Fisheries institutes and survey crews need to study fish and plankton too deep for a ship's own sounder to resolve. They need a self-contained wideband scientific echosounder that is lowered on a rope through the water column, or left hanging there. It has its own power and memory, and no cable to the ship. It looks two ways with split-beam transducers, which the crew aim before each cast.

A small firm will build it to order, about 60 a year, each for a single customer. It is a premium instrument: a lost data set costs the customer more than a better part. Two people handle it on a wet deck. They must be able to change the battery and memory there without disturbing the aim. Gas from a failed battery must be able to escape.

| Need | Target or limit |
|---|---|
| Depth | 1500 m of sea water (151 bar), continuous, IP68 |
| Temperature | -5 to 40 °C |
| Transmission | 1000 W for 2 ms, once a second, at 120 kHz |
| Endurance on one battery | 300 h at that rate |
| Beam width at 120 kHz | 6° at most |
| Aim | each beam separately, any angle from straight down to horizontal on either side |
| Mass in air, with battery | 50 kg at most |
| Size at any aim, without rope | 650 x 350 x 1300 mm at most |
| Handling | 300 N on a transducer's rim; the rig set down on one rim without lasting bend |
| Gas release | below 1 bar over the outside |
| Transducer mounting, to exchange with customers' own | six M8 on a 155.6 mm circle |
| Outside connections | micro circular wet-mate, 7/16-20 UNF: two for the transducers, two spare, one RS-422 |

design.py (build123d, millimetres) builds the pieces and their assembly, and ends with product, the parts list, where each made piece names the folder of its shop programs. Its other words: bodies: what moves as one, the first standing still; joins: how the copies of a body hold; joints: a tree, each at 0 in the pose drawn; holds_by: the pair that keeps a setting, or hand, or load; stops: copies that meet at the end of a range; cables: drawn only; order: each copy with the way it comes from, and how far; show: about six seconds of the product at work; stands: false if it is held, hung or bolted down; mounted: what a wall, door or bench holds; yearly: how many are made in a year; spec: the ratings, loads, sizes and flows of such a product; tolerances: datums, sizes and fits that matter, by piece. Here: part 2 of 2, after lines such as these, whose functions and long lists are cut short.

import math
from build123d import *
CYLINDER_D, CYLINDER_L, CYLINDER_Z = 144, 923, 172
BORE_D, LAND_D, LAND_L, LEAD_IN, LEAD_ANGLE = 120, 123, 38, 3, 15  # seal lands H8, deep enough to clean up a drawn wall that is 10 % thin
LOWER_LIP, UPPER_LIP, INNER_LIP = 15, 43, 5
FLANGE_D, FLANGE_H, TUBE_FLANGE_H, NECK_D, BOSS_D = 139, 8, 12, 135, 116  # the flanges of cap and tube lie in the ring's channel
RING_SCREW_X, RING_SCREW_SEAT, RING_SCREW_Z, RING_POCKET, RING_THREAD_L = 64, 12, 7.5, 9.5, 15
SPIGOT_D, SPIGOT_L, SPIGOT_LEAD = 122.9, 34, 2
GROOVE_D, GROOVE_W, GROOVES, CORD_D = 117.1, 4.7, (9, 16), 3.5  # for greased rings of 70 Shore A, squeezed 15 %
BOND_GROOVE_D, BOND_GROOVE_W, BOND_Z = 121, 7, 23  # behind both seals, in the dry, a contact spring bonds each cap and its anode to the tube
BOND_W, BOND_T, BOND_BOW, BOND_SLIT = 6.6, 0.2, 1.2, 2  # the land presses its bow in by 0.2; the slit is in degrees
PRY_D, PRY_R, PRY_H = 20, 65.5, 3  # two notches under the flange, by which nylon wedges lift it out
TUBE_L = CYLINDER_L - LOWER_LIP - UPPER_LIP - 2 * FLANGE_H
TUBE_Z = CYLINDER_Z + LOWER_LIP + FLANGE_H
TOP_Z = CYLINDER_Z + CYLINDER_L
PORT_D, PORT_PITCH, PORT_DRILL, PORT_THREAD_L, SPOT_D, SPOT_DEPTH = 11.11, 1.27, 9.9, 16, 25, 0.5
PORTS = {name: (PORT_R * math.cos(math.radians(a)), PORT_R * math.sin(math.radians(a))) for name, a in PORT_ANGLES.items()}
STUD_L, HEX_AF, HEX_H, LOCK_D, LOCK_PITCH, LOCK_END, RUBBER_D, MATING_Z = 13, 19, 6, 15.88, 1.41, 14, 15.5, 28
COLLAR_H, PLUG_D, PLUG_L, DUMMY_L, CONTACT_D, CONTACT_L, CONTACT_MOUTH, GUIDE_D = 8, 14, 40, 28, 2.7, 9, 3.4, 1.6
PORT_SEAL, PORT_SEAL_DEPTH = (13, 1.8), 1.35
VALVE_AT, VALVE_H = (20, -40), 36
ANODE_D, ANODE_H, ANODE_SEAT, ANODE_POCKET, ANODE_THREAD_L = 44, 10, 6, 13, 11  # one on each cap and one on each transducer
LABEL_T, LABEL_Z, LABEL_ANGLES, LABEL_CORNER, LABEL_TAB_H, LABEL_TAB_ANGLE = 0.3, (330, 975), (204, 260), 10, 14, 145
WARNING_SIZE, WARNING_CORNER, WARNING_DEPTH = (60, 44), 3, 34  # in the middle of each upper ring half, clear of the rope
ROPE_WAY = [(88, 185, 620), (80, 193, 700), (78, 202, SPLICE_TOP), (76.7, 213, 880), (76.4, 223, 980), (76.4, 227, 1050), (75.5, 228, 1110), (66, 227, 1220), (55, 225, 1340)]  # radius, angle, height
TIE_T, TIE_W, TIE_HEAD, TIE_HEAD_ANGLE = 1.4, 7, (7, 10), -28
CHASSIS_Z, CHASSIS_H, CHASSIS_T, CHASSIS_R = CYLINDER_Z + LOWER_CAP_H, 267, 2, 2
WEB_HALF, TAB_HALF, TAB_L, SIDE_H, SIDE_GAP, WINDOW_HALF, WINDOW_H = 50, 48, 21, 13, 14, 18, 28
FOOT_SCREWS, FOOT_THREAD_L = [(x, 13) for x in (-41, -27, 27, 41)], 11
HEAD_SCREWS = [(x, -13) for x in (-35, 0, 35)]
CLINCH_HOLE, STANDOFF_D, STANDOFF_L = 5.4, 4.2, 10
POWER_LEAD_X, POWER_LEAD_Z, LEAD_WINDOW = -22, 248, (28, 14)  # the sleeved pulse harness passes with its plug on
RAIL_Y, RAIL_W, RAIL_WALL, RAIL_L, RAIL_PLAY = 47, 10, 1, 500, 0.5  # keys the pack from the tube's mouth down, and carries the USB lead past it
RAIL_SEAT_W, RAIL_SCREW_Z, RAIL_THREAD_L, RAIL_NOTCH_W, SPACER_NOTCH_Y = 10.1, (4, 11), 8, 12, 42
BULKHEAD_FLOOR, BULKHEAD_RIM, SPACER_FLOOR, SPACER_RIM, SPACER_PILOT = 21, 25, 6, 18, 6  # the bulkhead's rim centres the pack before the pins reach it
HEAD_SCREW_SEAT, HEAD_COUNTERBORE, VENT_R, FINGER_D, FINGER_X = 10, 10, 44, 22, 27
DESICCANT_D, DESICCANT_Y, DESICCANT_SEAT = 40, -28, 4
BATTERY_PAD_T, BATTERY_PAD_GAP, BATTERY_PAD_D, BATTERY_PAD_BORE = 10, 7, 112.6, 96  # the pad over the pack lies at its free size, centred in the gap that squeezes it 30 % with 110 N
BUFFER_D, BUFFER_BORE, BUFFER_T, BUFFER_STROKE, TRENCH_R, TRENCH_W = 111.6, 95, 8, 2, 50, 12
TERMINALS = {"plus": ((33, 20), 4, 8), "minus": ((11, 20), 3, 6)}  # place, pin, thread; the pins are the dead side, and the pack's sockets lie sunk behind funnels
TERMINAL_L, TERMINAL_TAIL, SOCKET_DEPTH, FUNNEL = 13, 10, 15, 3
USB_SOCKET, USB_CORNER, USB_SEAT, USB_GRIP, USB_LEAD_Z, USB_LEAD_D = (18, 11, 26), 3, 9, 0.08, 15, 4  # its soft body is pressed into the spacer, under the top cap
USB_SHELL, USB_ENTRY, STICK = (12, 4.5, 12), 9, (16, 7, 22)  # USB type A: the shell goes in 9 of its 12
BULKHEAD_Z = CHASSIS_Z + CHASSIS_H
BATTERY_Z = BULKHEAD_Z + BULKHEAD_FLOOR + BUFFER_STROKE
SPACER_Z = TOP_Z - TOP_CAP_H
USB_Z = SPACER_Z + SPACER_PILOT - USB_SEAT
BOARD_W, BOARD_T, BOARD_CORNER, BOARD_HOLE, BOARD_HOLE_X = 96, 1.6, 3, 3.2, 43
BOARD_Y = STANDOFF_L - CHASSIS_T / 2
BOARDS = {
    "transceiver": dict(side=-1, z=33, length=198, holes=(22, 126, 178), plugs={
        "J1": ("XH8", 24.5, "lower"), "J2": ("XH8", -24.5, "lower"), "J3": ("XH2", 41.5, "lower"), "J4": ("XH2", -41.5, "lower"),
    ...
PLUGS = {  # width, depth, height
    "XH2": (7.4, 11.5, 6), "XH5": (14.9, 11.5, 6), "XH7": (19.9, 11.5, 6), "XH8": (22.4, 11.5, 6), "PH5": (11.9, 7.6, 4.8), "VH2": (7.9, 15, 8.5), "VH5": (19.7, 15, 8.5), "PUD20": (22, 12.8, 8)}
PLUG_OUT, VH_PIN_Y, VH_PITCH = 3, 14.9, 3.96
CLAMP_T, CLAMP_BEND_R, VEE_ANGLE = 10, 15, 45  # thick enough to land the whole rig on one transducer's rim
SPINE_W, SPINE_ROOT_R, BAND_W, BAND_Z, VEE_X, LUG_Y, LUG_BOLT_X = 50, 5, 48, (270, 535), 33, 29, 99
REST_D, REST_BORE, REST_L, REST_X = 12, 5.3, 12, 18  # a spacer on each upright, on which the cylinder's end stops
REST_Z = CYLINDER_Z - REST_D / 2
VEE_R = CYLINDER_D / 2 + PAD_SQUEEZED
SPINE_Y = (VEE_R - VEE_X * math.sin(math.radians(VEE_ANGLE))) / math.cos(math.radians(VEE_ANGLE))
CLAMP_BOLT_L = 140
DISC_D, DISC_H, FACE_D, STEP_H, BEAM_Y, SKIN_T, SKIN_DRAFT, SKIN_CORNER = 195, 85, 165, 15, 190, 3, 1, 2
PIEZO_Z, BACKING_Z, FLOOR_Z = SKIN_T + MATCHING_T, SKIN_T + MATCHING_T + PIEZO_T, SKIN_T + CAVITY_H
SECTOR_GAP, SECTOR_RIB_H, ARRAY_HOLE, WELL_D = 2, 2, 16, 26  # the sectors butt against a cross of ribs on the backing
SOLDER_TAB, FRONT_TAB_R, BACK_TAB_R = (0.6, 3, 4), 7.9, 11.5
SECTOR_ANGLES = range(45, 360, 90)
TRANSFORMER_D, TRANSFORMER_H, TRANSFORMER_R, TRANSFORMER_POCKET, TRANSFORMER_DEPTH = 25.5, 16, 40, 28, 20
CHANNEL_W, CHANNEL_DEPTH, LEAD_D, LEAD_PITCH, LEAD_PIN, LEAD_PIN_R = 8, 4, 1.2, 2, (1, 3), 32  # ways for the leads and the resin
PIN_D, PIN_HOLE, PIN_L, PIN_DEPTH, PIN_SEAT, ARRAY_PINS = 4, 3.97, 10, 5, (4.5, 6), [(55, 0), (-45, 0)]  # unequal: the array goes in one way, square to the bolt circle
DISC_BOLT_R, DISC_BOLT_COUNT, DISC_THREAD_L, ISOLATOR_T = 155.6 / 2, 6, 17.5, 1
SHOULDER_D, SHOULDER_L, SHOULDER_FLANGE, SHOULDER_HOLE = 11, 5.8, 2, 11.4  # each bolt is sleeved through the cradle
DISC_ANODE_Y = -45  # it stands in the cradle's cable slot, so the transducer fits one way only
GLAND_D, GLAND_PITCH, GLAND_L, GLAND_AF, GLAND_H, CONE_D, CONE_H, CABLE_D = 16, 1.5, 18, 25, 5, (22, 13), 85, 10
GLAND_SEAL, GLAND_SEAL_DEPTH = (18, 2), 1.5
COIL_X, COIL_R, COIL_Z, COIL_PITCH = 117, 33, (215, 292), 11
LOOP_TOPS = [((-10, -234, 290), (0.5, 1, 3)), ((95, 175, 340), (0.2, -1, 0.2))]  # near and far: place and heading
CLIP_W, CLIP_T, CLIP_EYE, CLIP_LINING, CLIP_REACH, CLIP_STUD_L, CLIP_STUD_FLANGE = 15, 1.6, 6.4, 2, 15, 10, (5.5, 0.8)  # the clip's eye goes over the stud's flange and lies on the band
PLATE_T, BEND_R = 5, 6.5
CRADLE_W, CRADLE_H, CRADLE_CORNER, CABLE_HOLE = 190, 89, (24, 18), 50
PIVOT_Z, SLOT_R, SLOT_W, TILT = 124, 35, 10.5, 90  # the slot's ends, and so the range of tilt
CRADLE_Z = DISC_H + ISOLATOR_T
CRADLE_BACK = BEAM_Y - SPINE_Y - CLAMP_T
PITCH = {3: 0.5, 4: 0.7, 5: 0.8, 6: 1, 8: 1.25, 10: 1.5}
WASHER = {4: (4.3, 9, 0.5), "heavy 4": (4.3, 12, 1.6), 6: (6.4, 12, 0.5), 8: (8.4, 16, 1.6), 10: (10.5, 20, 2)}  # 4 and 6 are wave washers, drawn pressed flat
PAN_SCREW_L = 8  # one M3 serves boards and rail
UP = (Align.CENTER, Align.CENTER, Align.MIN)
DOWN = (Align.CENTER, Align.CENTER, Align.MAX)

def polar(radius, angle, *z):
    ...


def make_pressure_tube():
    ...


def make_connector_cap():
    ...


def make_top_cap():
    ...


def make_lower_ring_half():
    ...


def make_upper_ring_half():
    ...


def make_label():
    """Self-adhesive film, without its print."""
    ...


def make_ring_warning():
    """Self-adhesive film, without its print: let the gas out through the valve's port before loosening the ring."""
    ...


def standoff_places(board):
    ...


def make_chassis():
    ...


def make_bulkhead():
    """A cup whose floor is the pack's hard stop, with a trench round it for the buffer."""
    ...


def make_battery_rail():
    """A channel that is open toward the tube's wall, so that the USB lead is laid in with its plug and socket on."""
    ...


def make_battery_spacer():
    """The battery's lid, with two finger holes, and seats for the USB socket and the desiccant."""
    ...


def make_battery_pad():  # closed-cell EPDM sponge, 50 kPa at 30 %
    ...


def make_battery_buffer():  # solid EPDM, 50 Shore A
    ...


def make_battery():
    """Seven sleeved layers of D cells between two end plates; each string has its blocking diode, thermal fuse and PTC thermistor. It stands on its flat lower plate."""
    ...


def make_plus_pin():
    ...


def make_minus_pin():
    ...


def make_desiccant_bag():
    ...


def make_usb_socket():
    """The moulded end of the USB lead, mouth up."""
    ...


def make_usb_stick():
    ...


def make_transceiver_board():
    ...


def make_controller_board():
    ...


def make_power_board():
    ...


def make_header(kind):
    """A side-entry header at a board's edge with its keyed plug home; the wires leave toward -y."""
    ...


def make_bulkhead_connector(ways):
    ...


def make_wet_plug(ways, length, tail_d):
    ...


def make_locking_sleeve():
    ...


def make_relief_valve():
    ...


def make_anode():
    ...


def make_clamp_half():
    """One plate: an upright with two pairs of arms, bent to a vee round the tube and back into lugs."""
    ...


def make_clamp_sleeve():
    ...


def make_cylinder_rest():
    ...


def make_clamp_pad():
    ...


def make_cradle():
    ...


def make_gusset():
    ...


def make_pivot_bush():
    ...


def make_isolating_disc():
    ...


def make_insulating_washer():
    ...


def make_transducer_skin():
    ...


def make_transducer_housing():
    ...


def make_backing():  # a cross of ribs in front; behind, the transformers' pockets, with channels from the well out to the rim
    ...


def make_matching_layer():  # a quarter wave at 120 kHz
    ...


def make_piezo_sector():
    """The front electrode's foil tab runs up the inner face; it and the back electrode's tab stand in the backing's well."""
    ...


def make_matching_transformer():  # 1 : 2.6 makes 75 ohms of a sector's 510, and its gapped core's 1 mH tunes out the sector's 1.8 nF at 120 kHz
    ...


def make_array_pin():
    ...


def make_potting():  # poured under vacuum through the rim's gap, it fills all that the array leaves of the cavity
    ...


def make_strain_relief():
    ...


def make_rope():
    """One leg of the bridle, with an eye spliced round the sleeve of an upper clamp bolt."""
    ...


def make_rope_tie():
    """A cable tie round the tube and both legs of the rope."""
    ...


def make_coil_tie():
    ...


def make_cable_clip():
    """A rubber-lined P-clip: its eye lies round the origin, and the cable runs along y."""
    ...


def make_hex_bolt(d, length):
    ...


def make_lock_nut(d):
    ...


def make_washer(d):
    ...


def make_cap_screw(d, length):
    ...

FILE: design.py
def make_pan_screw():
    with BuildPart() as screw:
        Cylinder(2.8, 2.4, align=UP)
        fillet(screw.edges().group_by(Axis.Z)[-1], 1.3)
        Cylinder(1.5, PAN_SCREW_L, align=DOWN)
        with Locations((0, 0, 2.4)):
            for turn in (0, 90):
                Box(2.8, 0.6, 1.3, rotation=(0, 0, turn), align=DOWN, mode=Mode.SUBTRACT)
    return screw.part


def make_standoff():  # self-clinching, drawn without its head
    with BuildPart() as standoff:
        Cylinder(STANDOFF_D / 2, STANDOFF_L, align=UP)
        Hole(3 / 2)
    return standoff.part


def make_clinch_nut():
    with BuildPart() as nut:
        Cylinder(7.9 / 2, 2, align=UP)
        Cylinder(CLINCH_HOLE / 2, 0.9, align=DOWN)
        Hole(4 / 2)
    return nut.part


def make_weld_stud():
    d, height = CLIP_STUD_FLANGE
    with BuildPart() as stud:
        Cylinder(d / 2, height, align=UP)
        Cylinder(4 / 2, height + CLIP_STUD_L, align=UP)
        chamfer(stud.edges().group_by(Axis.Z)[-1], 0.4)
    return stud.part


def make_o_ring(bore, cord):
    with BuildPart() as ring:
        Torus((bore + cord) / 2, cord / 2)
    return ring.part


def make_contact_spring():
    """A slit band of bowed louvres that hugs its groove."""
    root = BOND_GROOVE_D / 2
    with BuildPart() as spring:  # drawn without the slots between the louvres
        with BuildSketch(Plane.XZ):
            with BuildLine():
                for r in (root, root + BOND_T):
                    ThreePointArc((r, -BOND_W / 2), (r + BOND_BOW - BOND_T, 0), (r, BOND_W / 2))
                for z in (-BOND_W / 2, BOND_W / 2):
                    Line((root, z), (root + BOND_T, z))
            make_face()
        revolve(axis=Axis.Z, revolution_arc=360 - BOND_SLIT)
    return spring.part


# ---------------------------------------------------------------- places

FLIP, FRONT, BACK = Rot(180, 0, 0), Rot(90, 0, 0), Rot(-90, 0, 0)  # turn +z down, to -y and to +y
SIDES = [Rot(0, 0, 0), Rot(0, 0, 180)]
LOWER_END, UPPER_END = Pos(0, 0, CYLINDER_Z), Pos(0, 0, TOP_Z) * FLIP
ENDS = [(LOWER_END, LOWER_LIP), (UPPER_END, UPPER_LIP)]
UPPER_RING = Pos(0, 0, TOP_Z) * Rot(0, 180, 0)
PORT_AT = {name: Pos(*place, CYLINDER_Z + SPOT_DEPTH) * FLIP for name, place in PORTS.items()}
VALVE = Pos(*VALVE_AT, TOP_Z - SPOT_DEPTH)
CHASSIS = Pos(0, 0, CHASSIS_Z)
FACING = {-1: FRONT, 1: Rot(0, 0, 180) * FRONT}
BOARD_AT = {name: CHASSIS * Pos(0, b["side"] * BOARD_Y, b["z"]) * FACING[b["side"]] for name, b in BOARDS.items()}
POSTS = [CHASSIS * Pos(x, b["side"] * BOARD_Y, z) * FACING[b["side"]] for name, b in BOARDS.items() for x, z in standoff_places(name)]
RAIL = Pos(0, RAIL_Y, BULKHEAD_Z)
RESTS = [side * Pos(REST_X, -SPINE_Y, REST_Z) * BACK for side in SIDES]
SECTORS = [Pos(0, 0, PIEZO_Z) * Rot(0, 0, angle - SECTOR_ANGLES[0]) for angle in SECTOR_ANGLES]
TRANSFORMERS = [Rot(0, 0, angle) * Pos(TRANSFORMER_R, 0, FLOOR_Z - TRANSFORMER_DEPTH) for angle in SECTOR_ANGLES]
DISCS = [side * Pos(0, -BEAM_Y, 0) for side in SIDES]
ANODES = [disc * Pos(0, DISC_ANODE_Y, DISC_H) for disc in DISCS] + [end * FLIP for end, _ in ENDS]
CLIPS = [Pos(polar(VEE_R + CLAMP_T / 2, way * (90 - VEE_ANGLE), BAND_Z[0] + BAND_W / 2)) for way in (-1, 1)]
DISC_BOLTS = [disc * Pos(polar(DISC_BOLT_R, k * 360 / DISC_BOLT_COUNT, CRADLE_Z + PLATE_T)) for disc in DISCS for k in range(DISC_BOLT_COUNT)]
CLAMP_HEADS = [side * Pos(LUG_BOLT_X, -LUG_Y - CLAMP_T, z) * FRONT for z in BAND_Z for side in SIDES]
CLAMP_NUTS = [side * Pos(LUG_BOLT_X, LUG_Y + CLAMP_T, z) * BACK for z in BAND_Z for side in SIDES]
TILT_HEADS = [side * Pos(0, -SPINE_Y - CLAMP_T - PLATE_T, z) * FRONT for side in SIDES for z in (PIVOT_Z, PIVOT_Z + SLOT_R)]
TILT_NUTS = [side * Pos(0, -SPINE_Y, z) * BACK for side in SIDES for z in (PIVOT_Z, PIVOT_Z + SLOT_R)]


def header_at(board, ref):
    _, x, edge = BOARDS[board]["plugs"][ref]
    return BOARD_AT[board] * (Pos(x, 0, BOARD_T) if edge == "lower" else Pos(x, BOARDS[board]["length"], BOARD_T) * Rot(0, 0, 180))


def headers_of(kind):
    """The board and reference of each header of one kind."""
    return [(board, ref) for board in BOARDS for ref, plug in BOARDS[board]["plugs"].items() if plug[0] == kind]


def header_copies(kind):
    header = make_header(kind)
    return [header_at(*which) * header for which in headers_of(kind)]


def copies(piece, places):
    return [place * piece for place in places]


if __name__ == "__main__":
    on_m8, on_m10 = Pos(0, 0, WASHER[8][2]), Pos(0, 0, WASHER[10][2])
    mated, on_shoulder = Pos(0, 0, MATING_Z), Pos(0, 0, SHOULDER_FLANGE)
    assembly = Compound(children=[
        Pos(0, 0, TUBE_Z) * make_pressure_tube(),  # Pressure tube-1
        LOWER_END * make_connector_cap(),  # Connector cap-1
        UPPER_END * make_top_cap(),  # Top cap-1
        *copies(make_lower_ring_half(), [LOWER_END * side for side in SIDES]),  # Lower ring half
        *copies(make_upper_ring_half(), [UPPER_RING * side for side in SIDES]),  # Upper ring half
        *copies(make_cap_screw(5, 25), [end * side * Pos(hand * RING_SCREW_X, -RING_SCREW_SEAT, RING_SCREW_Z) * FRONT for end, hand in ((LOWER_END, 1), (UPPER_RING, -1)) for side in SIDES]),  # Ring screw
        *copies(make_o_ring(GROOVE_D, CORD_D), [end * Pos(0, 0, lip + FLANGE_H + z + GROOVE_W / 2) for end, lip in ENDS for z in GROOVES]),  # Cap O-ring
        *copies(make_contact_spring(), [end * Pos(0, 0, lip + FLANGE_H + BOND_Z + BOND_GROOVE_W / 2) for end, lip in ENDS]),  # Contact spring
        Pos(0, 0, LABEL_Z[0]) * make_label(),  # Label-1
        *copies(make_ring_warning(), [side * Pos(0, 0, TOP_Z - WARNING_DEPTH) for side in SIDES]),  # Ring warning
        VALVE * make_relief_valve(),  # Relief valve-1
        *copies(make_anode(), ANODES),  # Anode
        *copies(make_washer(6), [place * Pos(0, 0, ANODE_SEAT) for place in ANODES]),  # Anode washer
        *copies(make_cap_screw(6, 16), [place * Pos(0, 0, ANODE_SEAT + WASHER[6][2]) for place in ANODES]),  # Anode screw
        *copies(make_bulkhead_connector(8), [PORT_AT[name] for name in ("1", "2", "serial")]),  # Eight-way connector
        *copies(make_bulkhead_connector(4), [PORT_AT[name] for name in ("3", "4")]),  # Four-way connector
        *copies(make_o_ring(*PORT_SEAL), [place * Pos(0, 0, PORT_SEAL_DEPTH / 2) for place in (*PORT_AT.values(), VALVE)]),  # Port O-ring
        *copies(make_wet_plug(8, PLUG_L, CABLE_D + 2), [PORT_AT[name] * mated for name in ("1", "2")]),  # Cable plug
        PORT_AT["serial"] * mated * make_wet_plug(8, DUMMY_L, 8),  # Eight-way dummy plug-1
        *copies(make_wet_plug(4, DUMMY_L, 8), [PORT_AT[name] * mated for name in ("3", "4")]),  # Four-way dummy plug
        *copies(make_locking_sleeve(), PORT_AT.values()),  # Locking sleeve
        CHASSIS * make_chassis(),  # Chassis-1
        *copies(make_cap_screw(4, 10), [CHASSIS * Pos(x, y, CHASSIS_T) for x, y in FOOT_SCREWS]),  # Chassis screw
        *copies(make_clinch_nut(), [Pos(x, y, BULKHEAD_Z - CHASSIS_T) * FLIP for x, y in HEAD_SCREWS]),  # Clinch nut
        *copies(make_standoff(), [post * Pos(0, 0, -STANDOFF_L) for post in POSTS]),  # Standoff
        *copies(make_pan_screw(), [post * Pos(0, 0, BOARD_T) for post in POSTS]),  # Board screw
        BOARD_AT["transceiver"] * make_transceiver_board(),  # Transceiver board-1
        BOARD_AT["controller"] * make_controller_board(),  # Controller board-1
        BOARD_AT["power"] * make_power_board(),  # Power board-1
        *header_copies("XH8"),  # Eight-way port header
        *header_copies("XH2"),  # Two-way port header
        *header_copies("XH5"),  # Serial header
        *header_copies("XH7"),  # Supply header
        *header_copies("PUD20"),  # Signal header
        *header_copies("VH5"),  # Pulse header
        *header_copies("VH2"),  # Battery header
        *header_copies("PH5"),  # USB header
        Pos(0, 0, BULKHEAD_Z) * make_bulkhead(),  # Bulkhead-1
        *copies(make_washer(4), [Pos(x, y, BULKHEAD_Z + HEAD_SCREW_SEAT) for x, y in HEAD_SCREWS]),  # Bulkhead washer
        *copies(make_cap_screw(4, 16), [Pos(x, y, BULKHEAD_Z + HEAD_SCREW_SEAT + WASHER[4][2]) for x, y in HEAD_SCREWS]),  # Bulkhead screw
        Pos(*TERMINALS["plus"][0], BULKHEAD_Z) * make_plus_pin(),  # Plus pin-1
        Pos(*TERMINALS["minus"][0], BULKHEAD_Z) * make_minus_pin(),  # Minus pin-1
        RAIL * make_battery_rail(),  # Battery rail-1
        *copies(make_pan_screw(), [RAIL * Pos(0, RAIL_WALL, z) * BACK for z in RAIL_SCREW_Z]),  # Rail screw
        Pos(0, 0, BATTERY_Z) * make_battery(),  # Battery-1
        Pos(0, 0, BATTERY_Z - BUFFER_T) * make_battery_buffer(),  # Battery buffer-1
        Pos(0, 0, SPACER_Z - SPACER_FLOOR - (BATTERY_PAD_T + BATTERY_PAD_GAP) / 2) * make_battery_pad(),  # Battery pad-1
        Pos(0, 0, SPACER_Z) * Rot(0, 180, 0) * make_battery_spacer(),  # Battery spacer-1
        Pos(0, DESICCANT_Y, SPACER_Z + SPACER_PILOT - DESICCANT_SEAT) * make_desiccant_bag(),  # Desiccant bag-1
        Pos(0, 0, USB_Z) * make_usb_socket(),  # USB socket-1
        Pos(0, 0, USB_Z + USB_SOCKET[2] + USB_SHELL[2] - USB_ENTRY) * make_usb_stick(),  # USB stick-1
        *copies(make_clamp_half(), SIDES),  # Clamp half
        *copies(make_clamp_pad(), [side * Rot(0, 0, way * VEE_ANGLE) * Pos(0, -VEE_R, z) * BACK for side in SIDES for z in BAND_Z for way in (-1, 1)]),  # Clamp pad
        *copies(make_clamp_sleeve(), [side * Pos(LUG_BOLT_X, -LUG_Y, z) * BACK for z in BAND_Z for side in SIDES]),  # Clamp sleeve
        *copies(make_cylinder_rest(), RESTS),  # Cylinder rest
        *copies(make_cap_screw(5, 20), [place * Pos(0, 0, REST_L) for place in RESTS]),  # Rest screw
        *copies(make_hex_bolt(8, CLAMP_BOLT_L), [place * on_m8 for place in CLAMP_HEADS]),  # Clamp bolt
        *copies(make_lock_nut(8), [place * on_m8 for place in CLAMP_NUTS]),  # Clamp nut
        *copies(make_washer(8), CLAMP_HEADS + CLAMP_NUTS),  # Clamp washer
        *copies(make_hex_bolt(10, 35), [place * on_m10 for place in TILT_HEADS]),  # Tilt bolt
        *copies(make_lock_nut(10), [place * on_m10 for place in TILT_NUTS]),  # Tilt nut
        *copies(make_washer(10), TILT_HEADS + TILT_NUTS),  # Tilt washer
        *copies(make_pivot_bush(), [side * Pos(0, -SPINE_Y - CLAMP_T, PIVOT_Z) * FRONT for side in SIDES]),  # Pivot bush
        *copies(make_cradle(), [disc * Pos(0, 0, CRADLE_Z) for disc in DISCS]),  # Cradle
        *copies(make_gusset(), [disc * Pos(x, CRADLE_BACK - PLATE_T, CRADLE_Z + PLATE_T) * Rot(0, 0, -90) * FRONT for disc in DISCS for x in (PLATE_T - CRADLE_W / 2, CRADLE_W / 2)]),  # Gusset
        *copies(make_isolating_disc(), [disc * Pos(0, 0, DISC_H) for disc in DISCS]),  # Isolating disc
        *copies(make_insulating_washer(), DISC_BOLTS),  # Insulating washer
        *copies(make_washer(8), [place * on_shoulder for place in DISC_BOLTS]),  # Transducer washer
        *copies(make_hex_bolt(8, 25), [place * on_shoulder * on_m8 for place in DISC_BOLTS]),  # Transducer bolt
        *copies(make_transducer_skin(), DISCS),  # Transducer skin
        *copies(make_transducer_housing(), DISCS),  # Transducer housing
        *copies(make_matching_layer(), [disc * Pos(0, 0, SKIN_T) for disc in DISCS]),  # Matching layer
        *copies(make_piezo_sector(), [disc * place for disc in DISCS for place in SECTORS]),  # Piezo sector
        *copies(make_backing(), [disc * Pos(0, 0, BACKING_Z) for disc in DISCS]),  # Backing
        *copies(make_matching_transformer(), [disc * place for disc in DISCS for place in TRANSFORMERS]),  # Matching transformer
        *copies(make_array_pin(), [disc * Pos(x, y, FLOOR_Z + PIN_DEPTH - PIN_L) for disc in DISCS for x, y in ARRAY_PINS]),  # Array pin
        *copies(make_potting(), DISCS),  # Potting
        *copies(make_strain_relief(), [disc * Pos(0, 0, DISC_H) for disc in DISCS]),  # Strain relief
        *copies(make_o_ring(*GLAND_SEAL), [disc * Pos(0, 0, DISC_H + GLAND_SEAL_DEPTH / 2) for disc in DISCS]),  # Gland O-ring
        *copies(make_rope(), SIDES),  # Rope
        Pos(0, 0, ROPE_WAY[4][2]) * make_rope_tie(),  # Rope tie-1
        Pos(COIL_X + COIL_R, 0, COIL_Z[1] - TIE_W) * make_coil_tie(),  # Coil tie-1
        *copies(make_weld_stud(), CLIPS),  # Clip stud
        *copies(make_cable_clip(), CLIPS),  # Cable clip
        *copies(make_washer("heavy 4"), [place * Pos(0, 0, CLIP_T) for place in CLIPS]),  # Clip washer
        *copies(make_lock_nut(4), [place * Pos(0, 0, CLIP_T + WASHER["heavy 4"][2]) for place in CLIPS]),  # Clip nut
    ])


# ---------------------------------------------------------------- product

def named(piece, *numbers):
    return [f"{piece}-{n}" for n in numbers]


def share(piece, each, side):
    """The copies of a piece that belong to the near (0) or the far (1) side."""
    return named(piece, *range(side * each + 1, (side + 1) * each + 1))


def made(name, material, finish, **more):
    return {name: {"folder": name.lower().replace(" ", "_"), "material": material, "finish": finish, **more}}


def bought(name, what, finish=None, **more):
    return {name: {"bought": what, **({"finish": finish} if finish else {}), **more}}


def thread(male, d, pitch, start, end):
    return {"male": male, "d": d, "pitch": pitch, "from": list(start), "to": list(end)}


def put(what, way=None, travel=40, **more):
    return {"put": [what] if isinstance(what, str) else what, **({"from": list(way), "travel": travel} if way else {}), **more}


ABOVE, BELOW, NEAR, FAR = (0, 0, 1), (0, 0, -1), (0, -1, 0), (0, 1, 0)
OUTWARD, INWARD, WHICH = (NEAR, FAR), (FAR, NEAR), ("near", "far")
HEADER_NAMES = {"XH8": "Eight-way port header", "XH2": "Two-way port header", "XH5": "Serial header", "XH7": "Supply header", "PUD20": "Signal header", "VH5": "Pulse header",
                "VH2": "Battery header", "PH5": "USB header"}
HEADER_COPY = {which: f"{name}-{k}" for kind, name in HEADER_NAMES.items() for k, which in enumerate(headers_of(kind), 1)}
CONNECTOR_COPY = dict(zip(("1", "2", "serial", "3", "4"), named("Eight-way connector", 1, 2, 3) + named("Four-way connector", 1, 2)))
PLUG_COPIES = named("Cable plug", 1, 2) + ["Eight-way dummy plug-1"] + named("Four-way dummy plug", 1, 2)
CRADLE_PIECES = {"Cradle": 1, "Gusset": 2, "Isolating disc": 1, **dict.fromkeys(("Insulating washer", "Transducer washer", "Transducer bolt"), DISC_BOLT_COUNT), "Transducer skin": 1,
                 "Transducer housing": 1, "Matching layer": 1, "Piezo sector": 4, "Backing": 1, "Matching transformer": 4, "Array pin": 2, "Potting": 1, "Strain relief": 1,
                 "Gland O-ring": 1, "Anode": 1, "Anode washer": 1, "Anode screw": 1}
POST_NUMBERS = {"transceiver": range(1, 7), "controller": range(7, 11), "power": range(11, 15)}
PORT_THREAD = thread(True, PORT_D, PORT_PITCH, (0, 0, 0), (0, 0, -STUD_L))
LOCK_THREAD = thread(True, LOCK_D, LOCK_PITCH, (0, 0, LOCK_END), (0, 0, HEX_H))
YELLOW, STEEL, ALUMINIUM = "#e3dc3c paint", "stainless steel 316", "aluminium 6061-T6"


def lead_end(board, ref, across=0):
    """Where the wires leave a plug, and the way they leave it."""
    height = PLUGS[BOARDS[board]["plugs"][ref][0]][2]
    return list((header_at(board, ref) * Pos(across, -PLUG_OUT, height / 2)).position), BELOW if BOARDS[board]["plugs"][ref][2] == "lower" else ABOVE


def against(way):
    return [-v for v in way]


def cable(d, finish, *points, body="frame"):
    return {"d": d, "finish": finish, "through": [[body, list(place), list(way)] for place, way in points]}


def link(d, finish, start, end, *between):
    """A harness from one plug to another."""
    place, way = lead_end(*end)
    return cable(d, finish, lead_end(*start), *between, (place, against(way)))


def pigtail(port, d, board, ref):
    """The leads of a bulkhead connector, up through the cap to their plug."""
    place, _ = lead_end(board, ref)
    return cable(d, "white plastic", ((*PORTS[port], CYLINDER_Z + SPOT_DEPTH + STUD_L), ABOVE), ((*PORTS[port], CHASSIS_Z - 4), ABOVE), (place, ABOVE))


def battery_lead(pole, colour, across):
    place, _ = lead_end("power", "J1", across)
    return cable(2, colour, ((*TERMINALS[pole][0], BULKHEAD_Z - TERMINAL_TAIL), BELOW), (place, BELOW))


def usb_lead():
    """From the controller over the pulse store, up the rail, and round a loop that lets the spacer hang outside the tube while the battery is changed."""
    lane, loop = RAIL_Y + RAIL_W - RAIL_WALL - USB_LEAD_D / 2 - 1, 14
    return cable(USB_LEAD_D, "black plastic", lead_end("controller", "J4"), ((0, lane, CHASSIS_Z + 165), ABOVE), ((0, lane, BULKHEAD_Z), ABOVE), ((0, lane, BULKHEAD_Z + RAIL_L - 40), ABOVE),
                 ((0, lane - 3, BULKHEAD_Z + RAIL_L), ABOVE), ((0, lane - 5, SPACER_Z + 10), ABOVE), ((2, lane - 5 - loop, SPACER_Z + 26), NEAR),
                 ((4 + loop, 10, SPACER_Z + 26), (1, 0, 0)), ((4 + 2 * loop, 10 + loop, SPACER_Z + 20), FAR), ((2 + loop, 10 + 2 * loop, SPACER_Z + 14), (-1, 0, 0)),
                 ((0, 8 + loop, USB_Z + USB_LEAD_Z), NEAR), ((0, USB_SOCKET[1] / 2, USB_Z + USB_LEAD_Z), NEAR))


def transducer_cable(side, port):
    """Out of the strain relief, over a free loop to its clip, round a coil that is threaded past a clamp sleeve and tied, and under the cylinder to its port."""
    way, body = (-1, 1)[side], f"{WHICH[side]} cradle"
    low, high = COIL_Z
    own = [((0, way * BEAM_Y, DISC_H - GLAND_L), ABOVE), ((0, way * BEAM_Y, DISC_H + CONE_H), ABOVE)]
    run = [LOOP_TOPS[side]] + [((CLIPS[side] * Pos(CLIP_REACH, end * way * CLIP_W / 2, CABLE_D / 2 + CLIP_LINING)).position, INWARD[side]) for end in (1, -1)]
    first, last = (way * turn * COIL_PITCH for turn in (1.5, 0.5))
    for y in (first, last):
        run += [((COIL_X, y, high + COIL_R), (1, 0, 0)), ((COIL_X + COIL_R, y, high), BELOW), ((COIL_X + COIL_R, y, low), BELOW), ((COIL_X, y, low - COIL_R), (-1, 0, 0))]
        run += [((COIL_X - COIL_R, first, low), ABOVE), ((COIL_X - COIL_R, last, high), ABOVE)] if y == first else [((COIL_X - COIL_R, last, low - 2 * COIL_R), BELOW)]
    plug = Vector(*PORTS[port], CYLINDER_Z + SPOT_DEPTH - MATING_Z - PLUG_L)
    drop = Vector(COIL_X - COIL_R, last, plug.Z)
    run += [(drop, BELOW), ((plug + drop) / 2 - Vector(0, 0, (plug - drop).length / 2), (plug - drop).normalized()), (plug, ABOVE)]
    return {"d": CABLE_D, "finish": "black rubber", "through": cable(0, "", *own, body=body)["through"] + cable(0, "", *run)["through"]}


def sector_leads(side):
    """For each sector a pair of the cable's cores goes to its transformer; from there a red lead goes to the back electrode's tab and a black one to the front's."""
    leads, level, tab_top = [], FLOOR_Z - CHANNEL_DEPTH / 2, BACKING_Z + SOLDER_TAB[2]
    for angle in SECTOR_ANGLES:
        at = lambda along, across, z: (DISCS[side] * Rot(0, 0, angle) * Pos(along, across, z)).position
        outward = at(1, 0, 0) - at(0, 0, 0)
        for colour, way, tab in (("red plastic", 1, BACK_TAB_R), ("black plastic", -1, FRONT_TAB_R)):
            inner, outer, pin = way * LEAD_PITCH / 2, way * LEAD_PITCH * 1.5, LEAD_PIN_R - LEAD_PIN[0] / 2
            primary = (at(3, inner, FLOOR_Z), BELOW), (at(7, inner, level - 2.5), outward), (at(WELL_D / 2 + 2, inner, level), outward), (at(pin, inner, level), outward)
            secondary = (at(pin, outer, level), -outward), (at(WELL_D / 2 + 2, outer, level), -outward), (at(WELL_D / 2 - 4, outer, level - 6), BELOW), (at(tab, 0, tab_top), BELOW)
            leads += [cable(LEAD_D, colour, *points, body=f"{WHICH[side]} cradle") for points in (primary, secondary)]
    return leads


def board_steps(board):
    plugs, way = [HEADER_COPY[board, ref] for ref in BOARDS[board]["plugs"]], (0, BOARDS[board]["side"], 0)
    return [{"group": f"{board} board", "steps": [put(f"{board.title()} board-1"), put(plugs, way)]},
            put(f"@{board} board", way), put(named("Board screw", *POST_NUMBERS[board]), way)]


def cylinder_steps():
    """For its data and its battery only the top is opened, and the cylinder stays in its bracket."""
    return [
        put("Connector cap-1"), put(named("Cap O-ring", 1, 2), ABOVE), put("Contact spring-1", ABOVE),
        put(named("Port O-ring", 1, 2, 3, 4, 5), BELOW), put(list(CONNECTOR_COPY.values()), BELOW), put("Anode-3", BELOW), put("Anode washer-3", BELOW), put("Anode screw-3", BELOW),
        {"group": "chassis", "steps": [
            put("Chassis-1"), put(named("Standoff", *POST_NUMBERS["transceiver"]), FAR), put(named("Standoff", *range(7, len(POSTS) + 1)), NEAR), put(named("Clinch nut", 1, 2, 3), BELOW, 10)]},
        put("@chassis", ABOVE), put(named("Chassis screw", 1, 2, 3, 4), ABOVE, 15),
        *[step for board in BOARDS for step in board_steps(board)],
        {"group": "bulkhead", "steps": [put("Bulkhead-1"), put(["Plus pin-1", "Minus pin-1"], BELOW), put("Battery buffer-1", ABOVE), put("Battery rail-1", FAR), put(named("Rail screw", 1, 2), FAR)]},
        put("@bulkhead", ABOVE), put(named("Bulkhead washer", 1, 2, 3), ABOVE), put(named("Bulkhead screw", 1, 2, 3), ABOVE, 60),
        put("Pressure tube-1", ABOVE, TUBE_L),
        put("Lower ring half-1", NEAR, 80), put("Lower ring half-2", FAR, 80), put("Ring screw-1", NEAR), put("Ring screw-2", FAR),
        put("Battery-1", ABOVE, 560), put("Battery pad-1", ABOVE, 80), put("Battery spacer-1", ABOVE, 90), put("USB socket-1", ABOVE), put("USB stick-1", ABOVE), put("Desiccant bag-1", ABOVE),
        {"group": "top cap", "steps": [
            put("Top cap-1"), put(named("Cap O-ring", 3, 4), BELOW), put("Contact spring-2", BELOW), put("Port O-ring-6", ABOVE), put("Relief valve-1", ABOVE),
            put("Anode-4", ABOVE), put("Anode washer-4", ABOVE), put("Anode screw-4", ABOVE)]},
        put("@top cap", ABOVE, 70),
        put("Upper ring half-1", NEAR, 80), put("Upper ring half-2", FAR, 80), put("Ring screw-3", NEAR), put("Ring screw-4", FAR),
        put("Label-1", polar(1, sum(LABEL_ANGLES) / 2, 0)), put("Ring warning-1", NEAR), put("Ring warning-2", FAR)]


def half_steps(side):
    """One half of the bracket with its transducer and its leg of the rope; it stands by itself on the transducer's face."""
    mine = lambda piece: share(piece, CRADLE_PIECES[piece], side)
    array, transducer, cradle = (f"{WHICH[side]} {what}" for what in ("array", "transducer", "cradle"))
    # The sectors are wired to their transformers through the open well. The cable's cores are soldered on with the array beside the housing, and their slack folds into the well.
    array_steps = [put(mine("Backing")), put(mine("Piezo sector"), BELOW), put(mine("Matching transformer"), ABOVE), put(mine("Matching layer"), BELOW)]
    transducer_steps = [
        put(mine("Transducer housing")), put(mine("Array pin"), BELOW, 70), put(mine("Gland O-ring"), ABOVE), put(mine("Strain relief"), ABOVE),
        {"group": array, "steps": array_steps}, put(f"@{array}", BELOW, 70), put(mine("Potting"), in_place="poured"), put(mine("Transducer skin"), in_place="poured"),
        put(mine("Anode"), ABOVE), put(mine("Anode washer"), ABOVE), put(mine("Anode screw"), ABOVE)]
    cradle_steps = [
        put(mine("Cradle")), put(mine("Gusset"), ABOVE, 90), put(mine("Isolating disc"), BELOW), {"group": transducer, "steps": transducer_steps},
        put(f"@{transducer}", BELOW, 100), put(mine("Insulating washer"), ABOVE), put(mine("Transducer washer"), ABOVE), put(mine("Transducer bolt"), ABOVE)]
    return [
        put(share("Clamp half", 1, side)), put(named("Clamp sleeve", side + 1, side + 3), INWARD[side]), put(share("Clip stud", 1, side), ABOVE), put(share("Clamp pad", 4, side), INWARD[side]),
        put(share("Cylinder rest", 1, side), INWARD[side]), put(share("Rest screw", 1, side), INWARD[side]), {"group": cradle, "steps": cradle_steps},
        put(f"@{cradle}", OUTWARD[side], 60), put(share("Pivot bush", 1, side), OUTWARD[side], 20),
        put(share("Tilt washer", 2, side), OUTWARD[side], 10), put(share("Tilt bolt", 2, side), OUTWARD[side], 40),
        put(share("Tilt washer", 2, side + 2), INWARD[side]), put(share("Tilt nut", 2, side), INWARD[side]), put(f"Rope-{2 - side}", INWARD[side])]


product = {
    "name": "Underwater profiling echosounder",
    "yearly": 60,
    "pieces": {
        **made("Pressure tube", ALUMINIUM, YELLOW),
        **made("Connector cap", ALUMINIUM, YELLOW),
        **made("Top cap", ALUMINIUM, YELLOW),
        **made("Lower ring half", ALUMINIUM, YELLOW),
        **made("Upper ring half", ALUMINIUM, YELLOW),
        **made("Label", "PET", "#10222e plastic"),
        **made("Ring warning", "PET", "#ff4a10 plastic"),
        **made("Chassis", "aluminium 5052-H32", "aluminium"),
        **made("Bulkhead", "acetal (POM)", "white plastic"),
        **made("Battery spacer", "acetal (POM)", "white plastic"),
        **made("Battery pad", "foam", "dark grey foam"),
        **made("Battery buffer", "rubber EPDM", "black rubber"),
        **made("Battery rail", "aluminium 6063-T6", "aluminium"),

        **made("Transceiver board", "FR4", "green plastic"),
        **made("Controller board", "FR4", "green plastic"),
        **made("Power board", "FR4", "green plastic"),
        **made("Clamp half", STEEL, "stainless steel"),
        **made("Clamp pad", "rubber EPDM", "black rubber"),
        **made("Clamp sleeve", STEEL, "stainless steel"),
        **made("Cradle", STEEL, "stainless steel"),
        **made("Gusset", STEEL, "stainless steel"),
        **made("Pivot bush", "acetal (POM)", "black plastic"),
        **made("Isolating disc", "acetal (POM)", "black plastic"),
        **made("Transducer skin", "rubber", "#ff4a10 plastic"),  # the grade is a cold-curing two-part polyurethane
        **made("Transducer housing", ALUMINIUM, "anodised aluminium"),
        **made("Backing", "phenolic laminate", "#d8c9a0 plastic"),
        **made("Matching layer", "acrylic", "white plastic"),
        **bought("Piezo sector", "piezo composite quadrant 120 kHz 250 W, 1.8 nF, 510 ohms, a solder tab on each electrode", "#b9b4a4 plastic", material="ceramic", grams=220),
        **bought("Matching transformer", "pot core transformer P26/16, 1 : 2.6, secondary 1 mH, 250 W pulsed", "dark grey plastic", material="ferrite", grams=30),
        **bought("Potting", "two-part soft polyurethane potting resin, 80 Shore A", "black plastic", material="polyurethane resin", grams=115),
        **bought("Strain relief", "cable penetrator M16x1.5 with moulded strain relief, 1500 m", "#7a1f1a plastic", material="polyurethane on stainless steel 316", grams=60,
                 threads=[thread(True, GLAND_D, GLAND_PITCH, (0, 0, 0), (0, 0, -GLAND_L))]),
        **bought("Battery", "primary lithium battery pack 14 V 128 Ah, 48 D cells, sunk sockets, with a protection diode, thermal fuse and series PTC thermistor in each string", "#2a56a8 plastic", grams=7000),
        **{k: v for pole, (_, pin, d) in TERMINALS.items() for k, v in bought(
            f"{pole.title()} pin", f"panel pin terminal {pin} mm M{d}, gold-plated, 20 A", "brass", material="brass",
            threads=[thread(True, d, PITCH[d], (0, 0, 0), (0, 0, BULKHEAD_FLOOR))]).items()},
        **bought("Desiccant bag", "silica gel bag 30 g", "white fabric", material="fabric", grams=30),
        **bought("Eight-way connector", "wet-mate bulkhead connector MCBH8F, 7/16-20 UNF, 300 V", "black plastic", material=STEEL, grams=45, threads=[PORT_THREAD, LOCK_THREAD]),
        **bought("Four-way connector", "wet-mate bulkhead connector MCBH4F, 7/16-20 UNF, 300 V", "black plastic", material=STEEL, grams=42, threads=[PORT_THREAD, LOCK_THREAD]),
        **bought("Cable plug", "wet-mate cable plug MCIL8M", "black rubber", material="rubber CR", grams=20),
        **bought("Eight-way dummy plug", "wet-mate dummy plug MCDC8M", "black rubber", material="rubber CR", grams=10),
        **bought("Four-way dummy plug", "wet-mate dummy plug MCDC4M", "black rubber", material="rubber CR", grams=9),
        **bought("Locking sleeve", "locking sleeve MCDLS-F", "#7a1f1a plastic", material="acetal (POM)", grams=8, threads=[thread(False, LOCK_D, LOCK_PITCH, (0, 0, HEX_H + 1), (0, 0, LOCK_END + 2))]),
        **bought("Relief valve", "subsea pressure relief valve with vacuum port 7/16-20 UNF, vents at 0.7 bar, 1500 m", "dark grey metal", material=STEEL, grams=45, threads=[PORT_THREAD]),
        **bought("Anode", f"zinc disc anode {ANODE_D} x {ANODE_H}", "zinc", material="zinc", grams=98),
        **{k: v for kind, name in HEADER_NAMES.items() for k, v in bought(name, f"JST {kind} side-entry connector with keyed plug", "white plastic", material="PA6", grams=2).items()},
        **bought("USB socket", "USB type A socket, moulded on a shielded high-speed lead", "black plastic", material="PVC", grams=8),
        **bought("USB stick", "USB memory stick 512 GB", "black plastic", grams=6),
        **bought("Cylinder rest", f"nylon spacer {REST_D} x {REST_BORE} x {REST_L}", "black plastic", material="PA6", grams=1),
        **bought("Rope", "polyester rope 8 mm with spliced eye", "black fabric", material="polyester rope", grams=50),
        **bought("Rope tie", "cable tie 7 x 550", "#dfe6b0 plastic", material="PA6", grams=6),
        **bought("Coil tie", "cable tie 7 x 200", "black plastic", material="PA6", grams=2),
        **bought("Cable clip", f"rubber-lined P-clip DIN 3016 {CABLE_D} x {CLIP_W} W5", "black rubber", material=STEEL, grams=7),
        **bought("Clip stud", f"weld stud ISO 13918 PT M4x{CLIP_STUD_L}", "stainless steel", material=STEEL, threads=[thread(True, 4, PITCH[4], (0, 0, CLIP_STUD_FLANGE[1] + CLIP_STUD_L), (0, 0, CLIP_STUD_FLANGE[1]))]),
        **bought("Contact spring", f"louvred contact spring band {BOND_W} wide, tin-plated, cut to length and curled", "tin", material="beryllium copper", grams=2, flexible=True),
        **bought("Cap O-ring", "ORING 116x3.5", "black rubber", material="rubber NBR"),
        **bought("Port O-ring", "ORING 13x1.8", "black rubber", material="rubber NBR"),
        **bought("Gland O-ring", "ORING 18x2", "black rubber", material="rubber NBR"),
        **bought("Insulating washer", "nylon shoulder washer for M8", "black plastic", material="PA6", grams=1),
        # Screws that go into tapped holes carry a locking patch, which their names leave out
        **{k: v for name, what in {
            "Ring screw": "ISO4762 M5x25", "Anode screw": "ISO4762 M6x16", "Chassis screw": "ISO4762 M4x10", "Bulkhead screw": "ISO4762 M4x16", "Board screw": f"ISO7045 M3x{PAN_SCREW_L}",
            "Clip nut": "ISO10511 M4", "Clip washer": "heavy washer DIN 7349 M4", "Rail screw": f"ISO7045 M3x{PAN_SCREW_L}", "Rest screw": "ISO4762 M5x20",
            "Array pin": f"ISO2338 {PIN_D}x{PIN_L}", "Clamp bolt": f"ISO4017 M8x{CLAMP_BOLT_L}", "Clamp nut": "ISO7040 M8", "Clamp washer": "ISO7089 M8", "Tilt bolt": "ISO4017 M10x35",
            "Tilt nut": "ISO7040 M10", "Tilt washer": "ISO7089 M10", "Transducer bolt": "ISO4017 M8x25", "Transducer washer": "ISO7089 M8",
            "Bulkhead washer": "DIN137 M4", "Anode washer": "DIN137 M6", "Standoff": "STANDOFF M3x10", "Clinch nut": "CLINCH M4",
        }.items() for k, v in bought(name, what, "stainless steel", material=STEEL).items()},
    },
    "bodies": {
        "frame": ["Pressure tube-1"],
        **{f"{WHICH[side]} cradle": [copy for piece, each in CRADLE_PIECES.items() for copy in share(piece, each, side)] for side in (0, 1)},
    },
    "joins": [
        ["Label-1", "Pressure tube-1", "glue"], ["USB socket-1", "Battery spacer-1", "press"],
        *[[f"Ring warning-{n}", f"Upper ring half-{n}", "glue"] for n in (1, 2)],
        *[[half, cap, "clamp"] for ring, cap in (("Lower ring half", "Connector cap-1"), ("Upper ring half", "Top cap-1")) for half in named(ring, 1, 2)],
        *[[copy, "Chassis-1", "press"] for copy in share("Standoff", len(POSTS), 0) + share("Clinch nut", len(HEAD_SCREWS), 0)],
        *[[copy, f"{board.title()} board-1", "solder"] for (board, _), copy in HEADER_COPY.items()],
        *[[ring, cap, "press"] for side, cap in enumerate(("Connector cap-1", "Top cap-1")) for ring in share("Cap O-ring", 2, side)],
        ["Rope-1", "Clamp sleeve-4", "linked"], ["Rope-2", "Clamp sleeve-3", "linked"], ["Rope tie-1", "Pressure tube-1", "tie"],
        *[join for side, n in ((0, 1), (1, 2)) for join in (
            *[[pad, f"Clamp half-{n}", "glue"] for pad in share("Clamp pad", 4, side)],
            *[[gusset, f"Cradle-{n}", "weld"] for gusset in share("Gusset", 2, side)],  # TIG fillets on the inner side
            *[[sleeve, f"Clamp half-{n}", "weld"] for sleeve in named("Clamp sleeve", n, n + 2)],  # a small TIG fillet all round
            [f"Clip stud-{n}", f"Clamp half-{n}", "weld"],  # shot onto a ground spot of the band's edge
            *[[pin, f"Transducer housing-{n}", "press"] for pin in share("Array pin", 2, side)],
            *[[transformer, f"Backing-{n}", "glue"] for transformer in share("Matching transformer", 4, side)],
            *[[f"Potting-{n}", f"{piece}-{n}", "glue"] for piece in ("Transducer housing", "Backing", "Matching layer")],
            *[[sector, f"{layer}-{n}", "glue"] for sector in share("Piezo sector", 4, side) for layer in ("Backing", "Matching layer")],  # thin lines of flexible epoxy
            [f"Transducer skin-{n}", f"Transducer housing-{n}", "overmould"])],  # cast cold round the primed housing
    ],
    # Nothing is driven: each cradle is swung by hand to aim its beam, and its two bolts clamp it to the upright.
    "joints": [{"name": f"{WHICH[side]} tilt", "type": "hinge", "on": "frame", "moves": f"{WHICH[side]} cradle", "at": [0, way * (SPINE_Y + CLAMP_T), PIVOT_Z], "axis": [0, 1, 0],
                "range": [-TILT, TILT], "holds_by": [f"Cradle-{side + 1}", f"Clamp half-{side + 1}"]} for side, way in enumerate((-1, 1))],
    "stops": [{"joint": f"{WHICH[side]} tilt", "at": end, "between": [f"Cradle-{side + 1}", f"Tilt bolt-{2 * side + 2}"]} for side in (0, 1) for end in (-TILT, TILT)],
    # Rails: battery 14 V, 0.42 A mean, 2.5 A peak, through the two pins and the red and black leads to the power board's fuse and blocking diode.
    #   48 V, 0.2 A while it charges: disconnect, step-up converter, a fuse of its own and 8.8 mF on the power board, 1000 W for 2 ms, by the pulse harness to the four half bridges.
    #     The controller reads this rail through the supply harness, fills it to 48.0 V for every ping, and keeps the converter cut off while the echoes come in.
    #   12 V, 0.1 A: linear regulator on the power board, off in sleep, by the pulse harness to the gate drivers and the multiplexer relays; 3.3 V from it for the receivers.
    #   5 V, 0.3 A mean, 0.7 A peak: step-down converter with low-voltage shutdown on the power board, locked to the 1.5 MHz sample clock, by the supply harness to the controller and on by the USB lead to the stick.
    #   3.3 V, 0.15 A at most, out of the 5 V: regulator on the controller, for processor, ping memory, clock and RS-422 driver, and one more for the echo converter; the signal harness carries chirps, gains and echoes.
    # Sensors: the near transducer is on port 1 and the far one on port 2, a pair for each sector's transformer; ports 3 and 4 and the RS-422 port are capped.
    # There is no stop button: the mission plan starts and ends the pinging.
    "cables": [
        transducer_cable(0, "1"), transducer_cable(1, "2"), *sector_leads(0), *sector_leads(1),
        pigtail("1", 4, "transceiver", "J1"), pigtail("2", 4, "transceiver", "J2"), pigtail("3", 2.5, "transceiver", "J3"), pigtail("4", 2.5, "transceiver", "J4"),
        pigtail("serial", 3, "controller", "J3"),
        battery_lead("plus", "red plastic", 2), battery_lead("minus", "black plastic", -2), usb_lead(),
        link(4.5, "red plastic", ("power", "J2"), ("transceiver", "J6"), ((POWER_LEAD_X, 0, CHASSIS_Z + POWER_LEAD_Z), NEAR)),
        link(3, "grey plastic", ("power", "J3"), ("controller", "J1")),
        link(4.5, "grey plastic", ("controller", "J2"), ("transceiver", "J5"), ((0, 0, CHASSIS_Z + WINDOW_H / 2), NEAR)),
    ],
    "order": [
        *[step for side in (0, 1) for step in ({"group": f"{WHICH[side]} half", "steps": half_steps(side)}, put(f"@{WHICH[side]} half", side and FAR, 120))],
        *[step for side in (0, 1) for step in (
            put(named("Clamp washer", side + 1, side + 3), OUTWARD[side]), put(named("Clamp bolt", side + 1, side + 3), OUTWARD[side], CLAMP_BOLT_L + 5),
            put(named("Clamp washer", side + 5, side + 7), INWARD[side], 75), put(named("Clamp nut", side + 1, side + 3), INWARD[side], 75))],
        # The clamp nuts are only started until the cylinder stands on its two rests.
        {"group": "cylinder", "steps": cylinder_steps()}, put("@cylinder", ABOVE, 420),
        put(PLUG_COPIES, BELOW, 15), put(share("Locking sleeve", len(PORTS), 0), BELOW, 65),
        put(named("Cable clip", 1, 2), ABOVE, 15), put(named("Clip washer", 1, 2), ABOVE, 15), put(named("Clip nut", 1, 2), ABOVE, 15),
        put(["Rope tie-1", "Coil tie-1"], in_place="tied"),
    ],
    "show": [
        {"move": {"near tilt": 90}, "seconds": 1.5}, {"move": {"far tilt": -90}, "seconds": 1.5},
        {"move": {"near tilt": -45, "far tilt": 45}, "seconds": 2}, {"move": {"near tilt": 0, "far tilt": 0}, "seconds": 1},
    ],
    "tolerances": {
        "Pressure tube": {"general": "ISO 2768-fK", "features": [{"at": [0, LAND_D / 2, z], "size": "H8", "ra": 0.8} for z in (LAND_L / 2, TUBE_L - LAND_L / 2)]},
        **{cap: {"general": "ISO 2768-fK", "datums": [polar(PRY_R, 45, lip + FLANGE_H)], "features": [
            {"at": [0, SPIGOT_D / 2, lip + FLANGE_H + GROOVES[0] / 2], "size": "h8", "ra": 0.8}, {"at": [0, BOSS_D / 2, lip / 2], "size": "h9"},
            *[{"at": [0, GROOVE_D / 2, lip + FLANGE_H + z + GROOVE_W / 2], "size": "h9", "ra": 0.8} for z in GROOVES]]} for cap, lip in (("Connector cap", LOWER_LIP), ("Top cap", UPPER_LIP))},
        **{ring: {"general": "ISO 2768-fK", "features": [{"at": polar(BOSS_D / 2, -45, RING_SCREW_Z), "size": "H9"}]} for ring in ("Lower ring half", "Upper ring half")},
    },
    "stands": False,
    "mounted": named("Rope", 1, 2),
    # Watts and hours are for a full ping of 2 ms every second, from the pack's 1792 Wh and with the converters' losses: 2.7 W for the pings, 1.8 W for the 5 V and 1.4 W for the 12 V.
    "spec": {"grams": 43000, "depth_m": 1500, "volts": 14, "watts": 5.9, "run_hours": 300, "ip": 68, "celsius": [-5, 40], "ambient": 40, "use": "outdoor, wet, salt water",
             "loads": [{"on": "Transducer housing-1", "newtons": 300, "way": list(BELOW), "at": [0, -BEAM_Y - DISC_D / 2 + SKIN_T, DISC_H]}]},
}
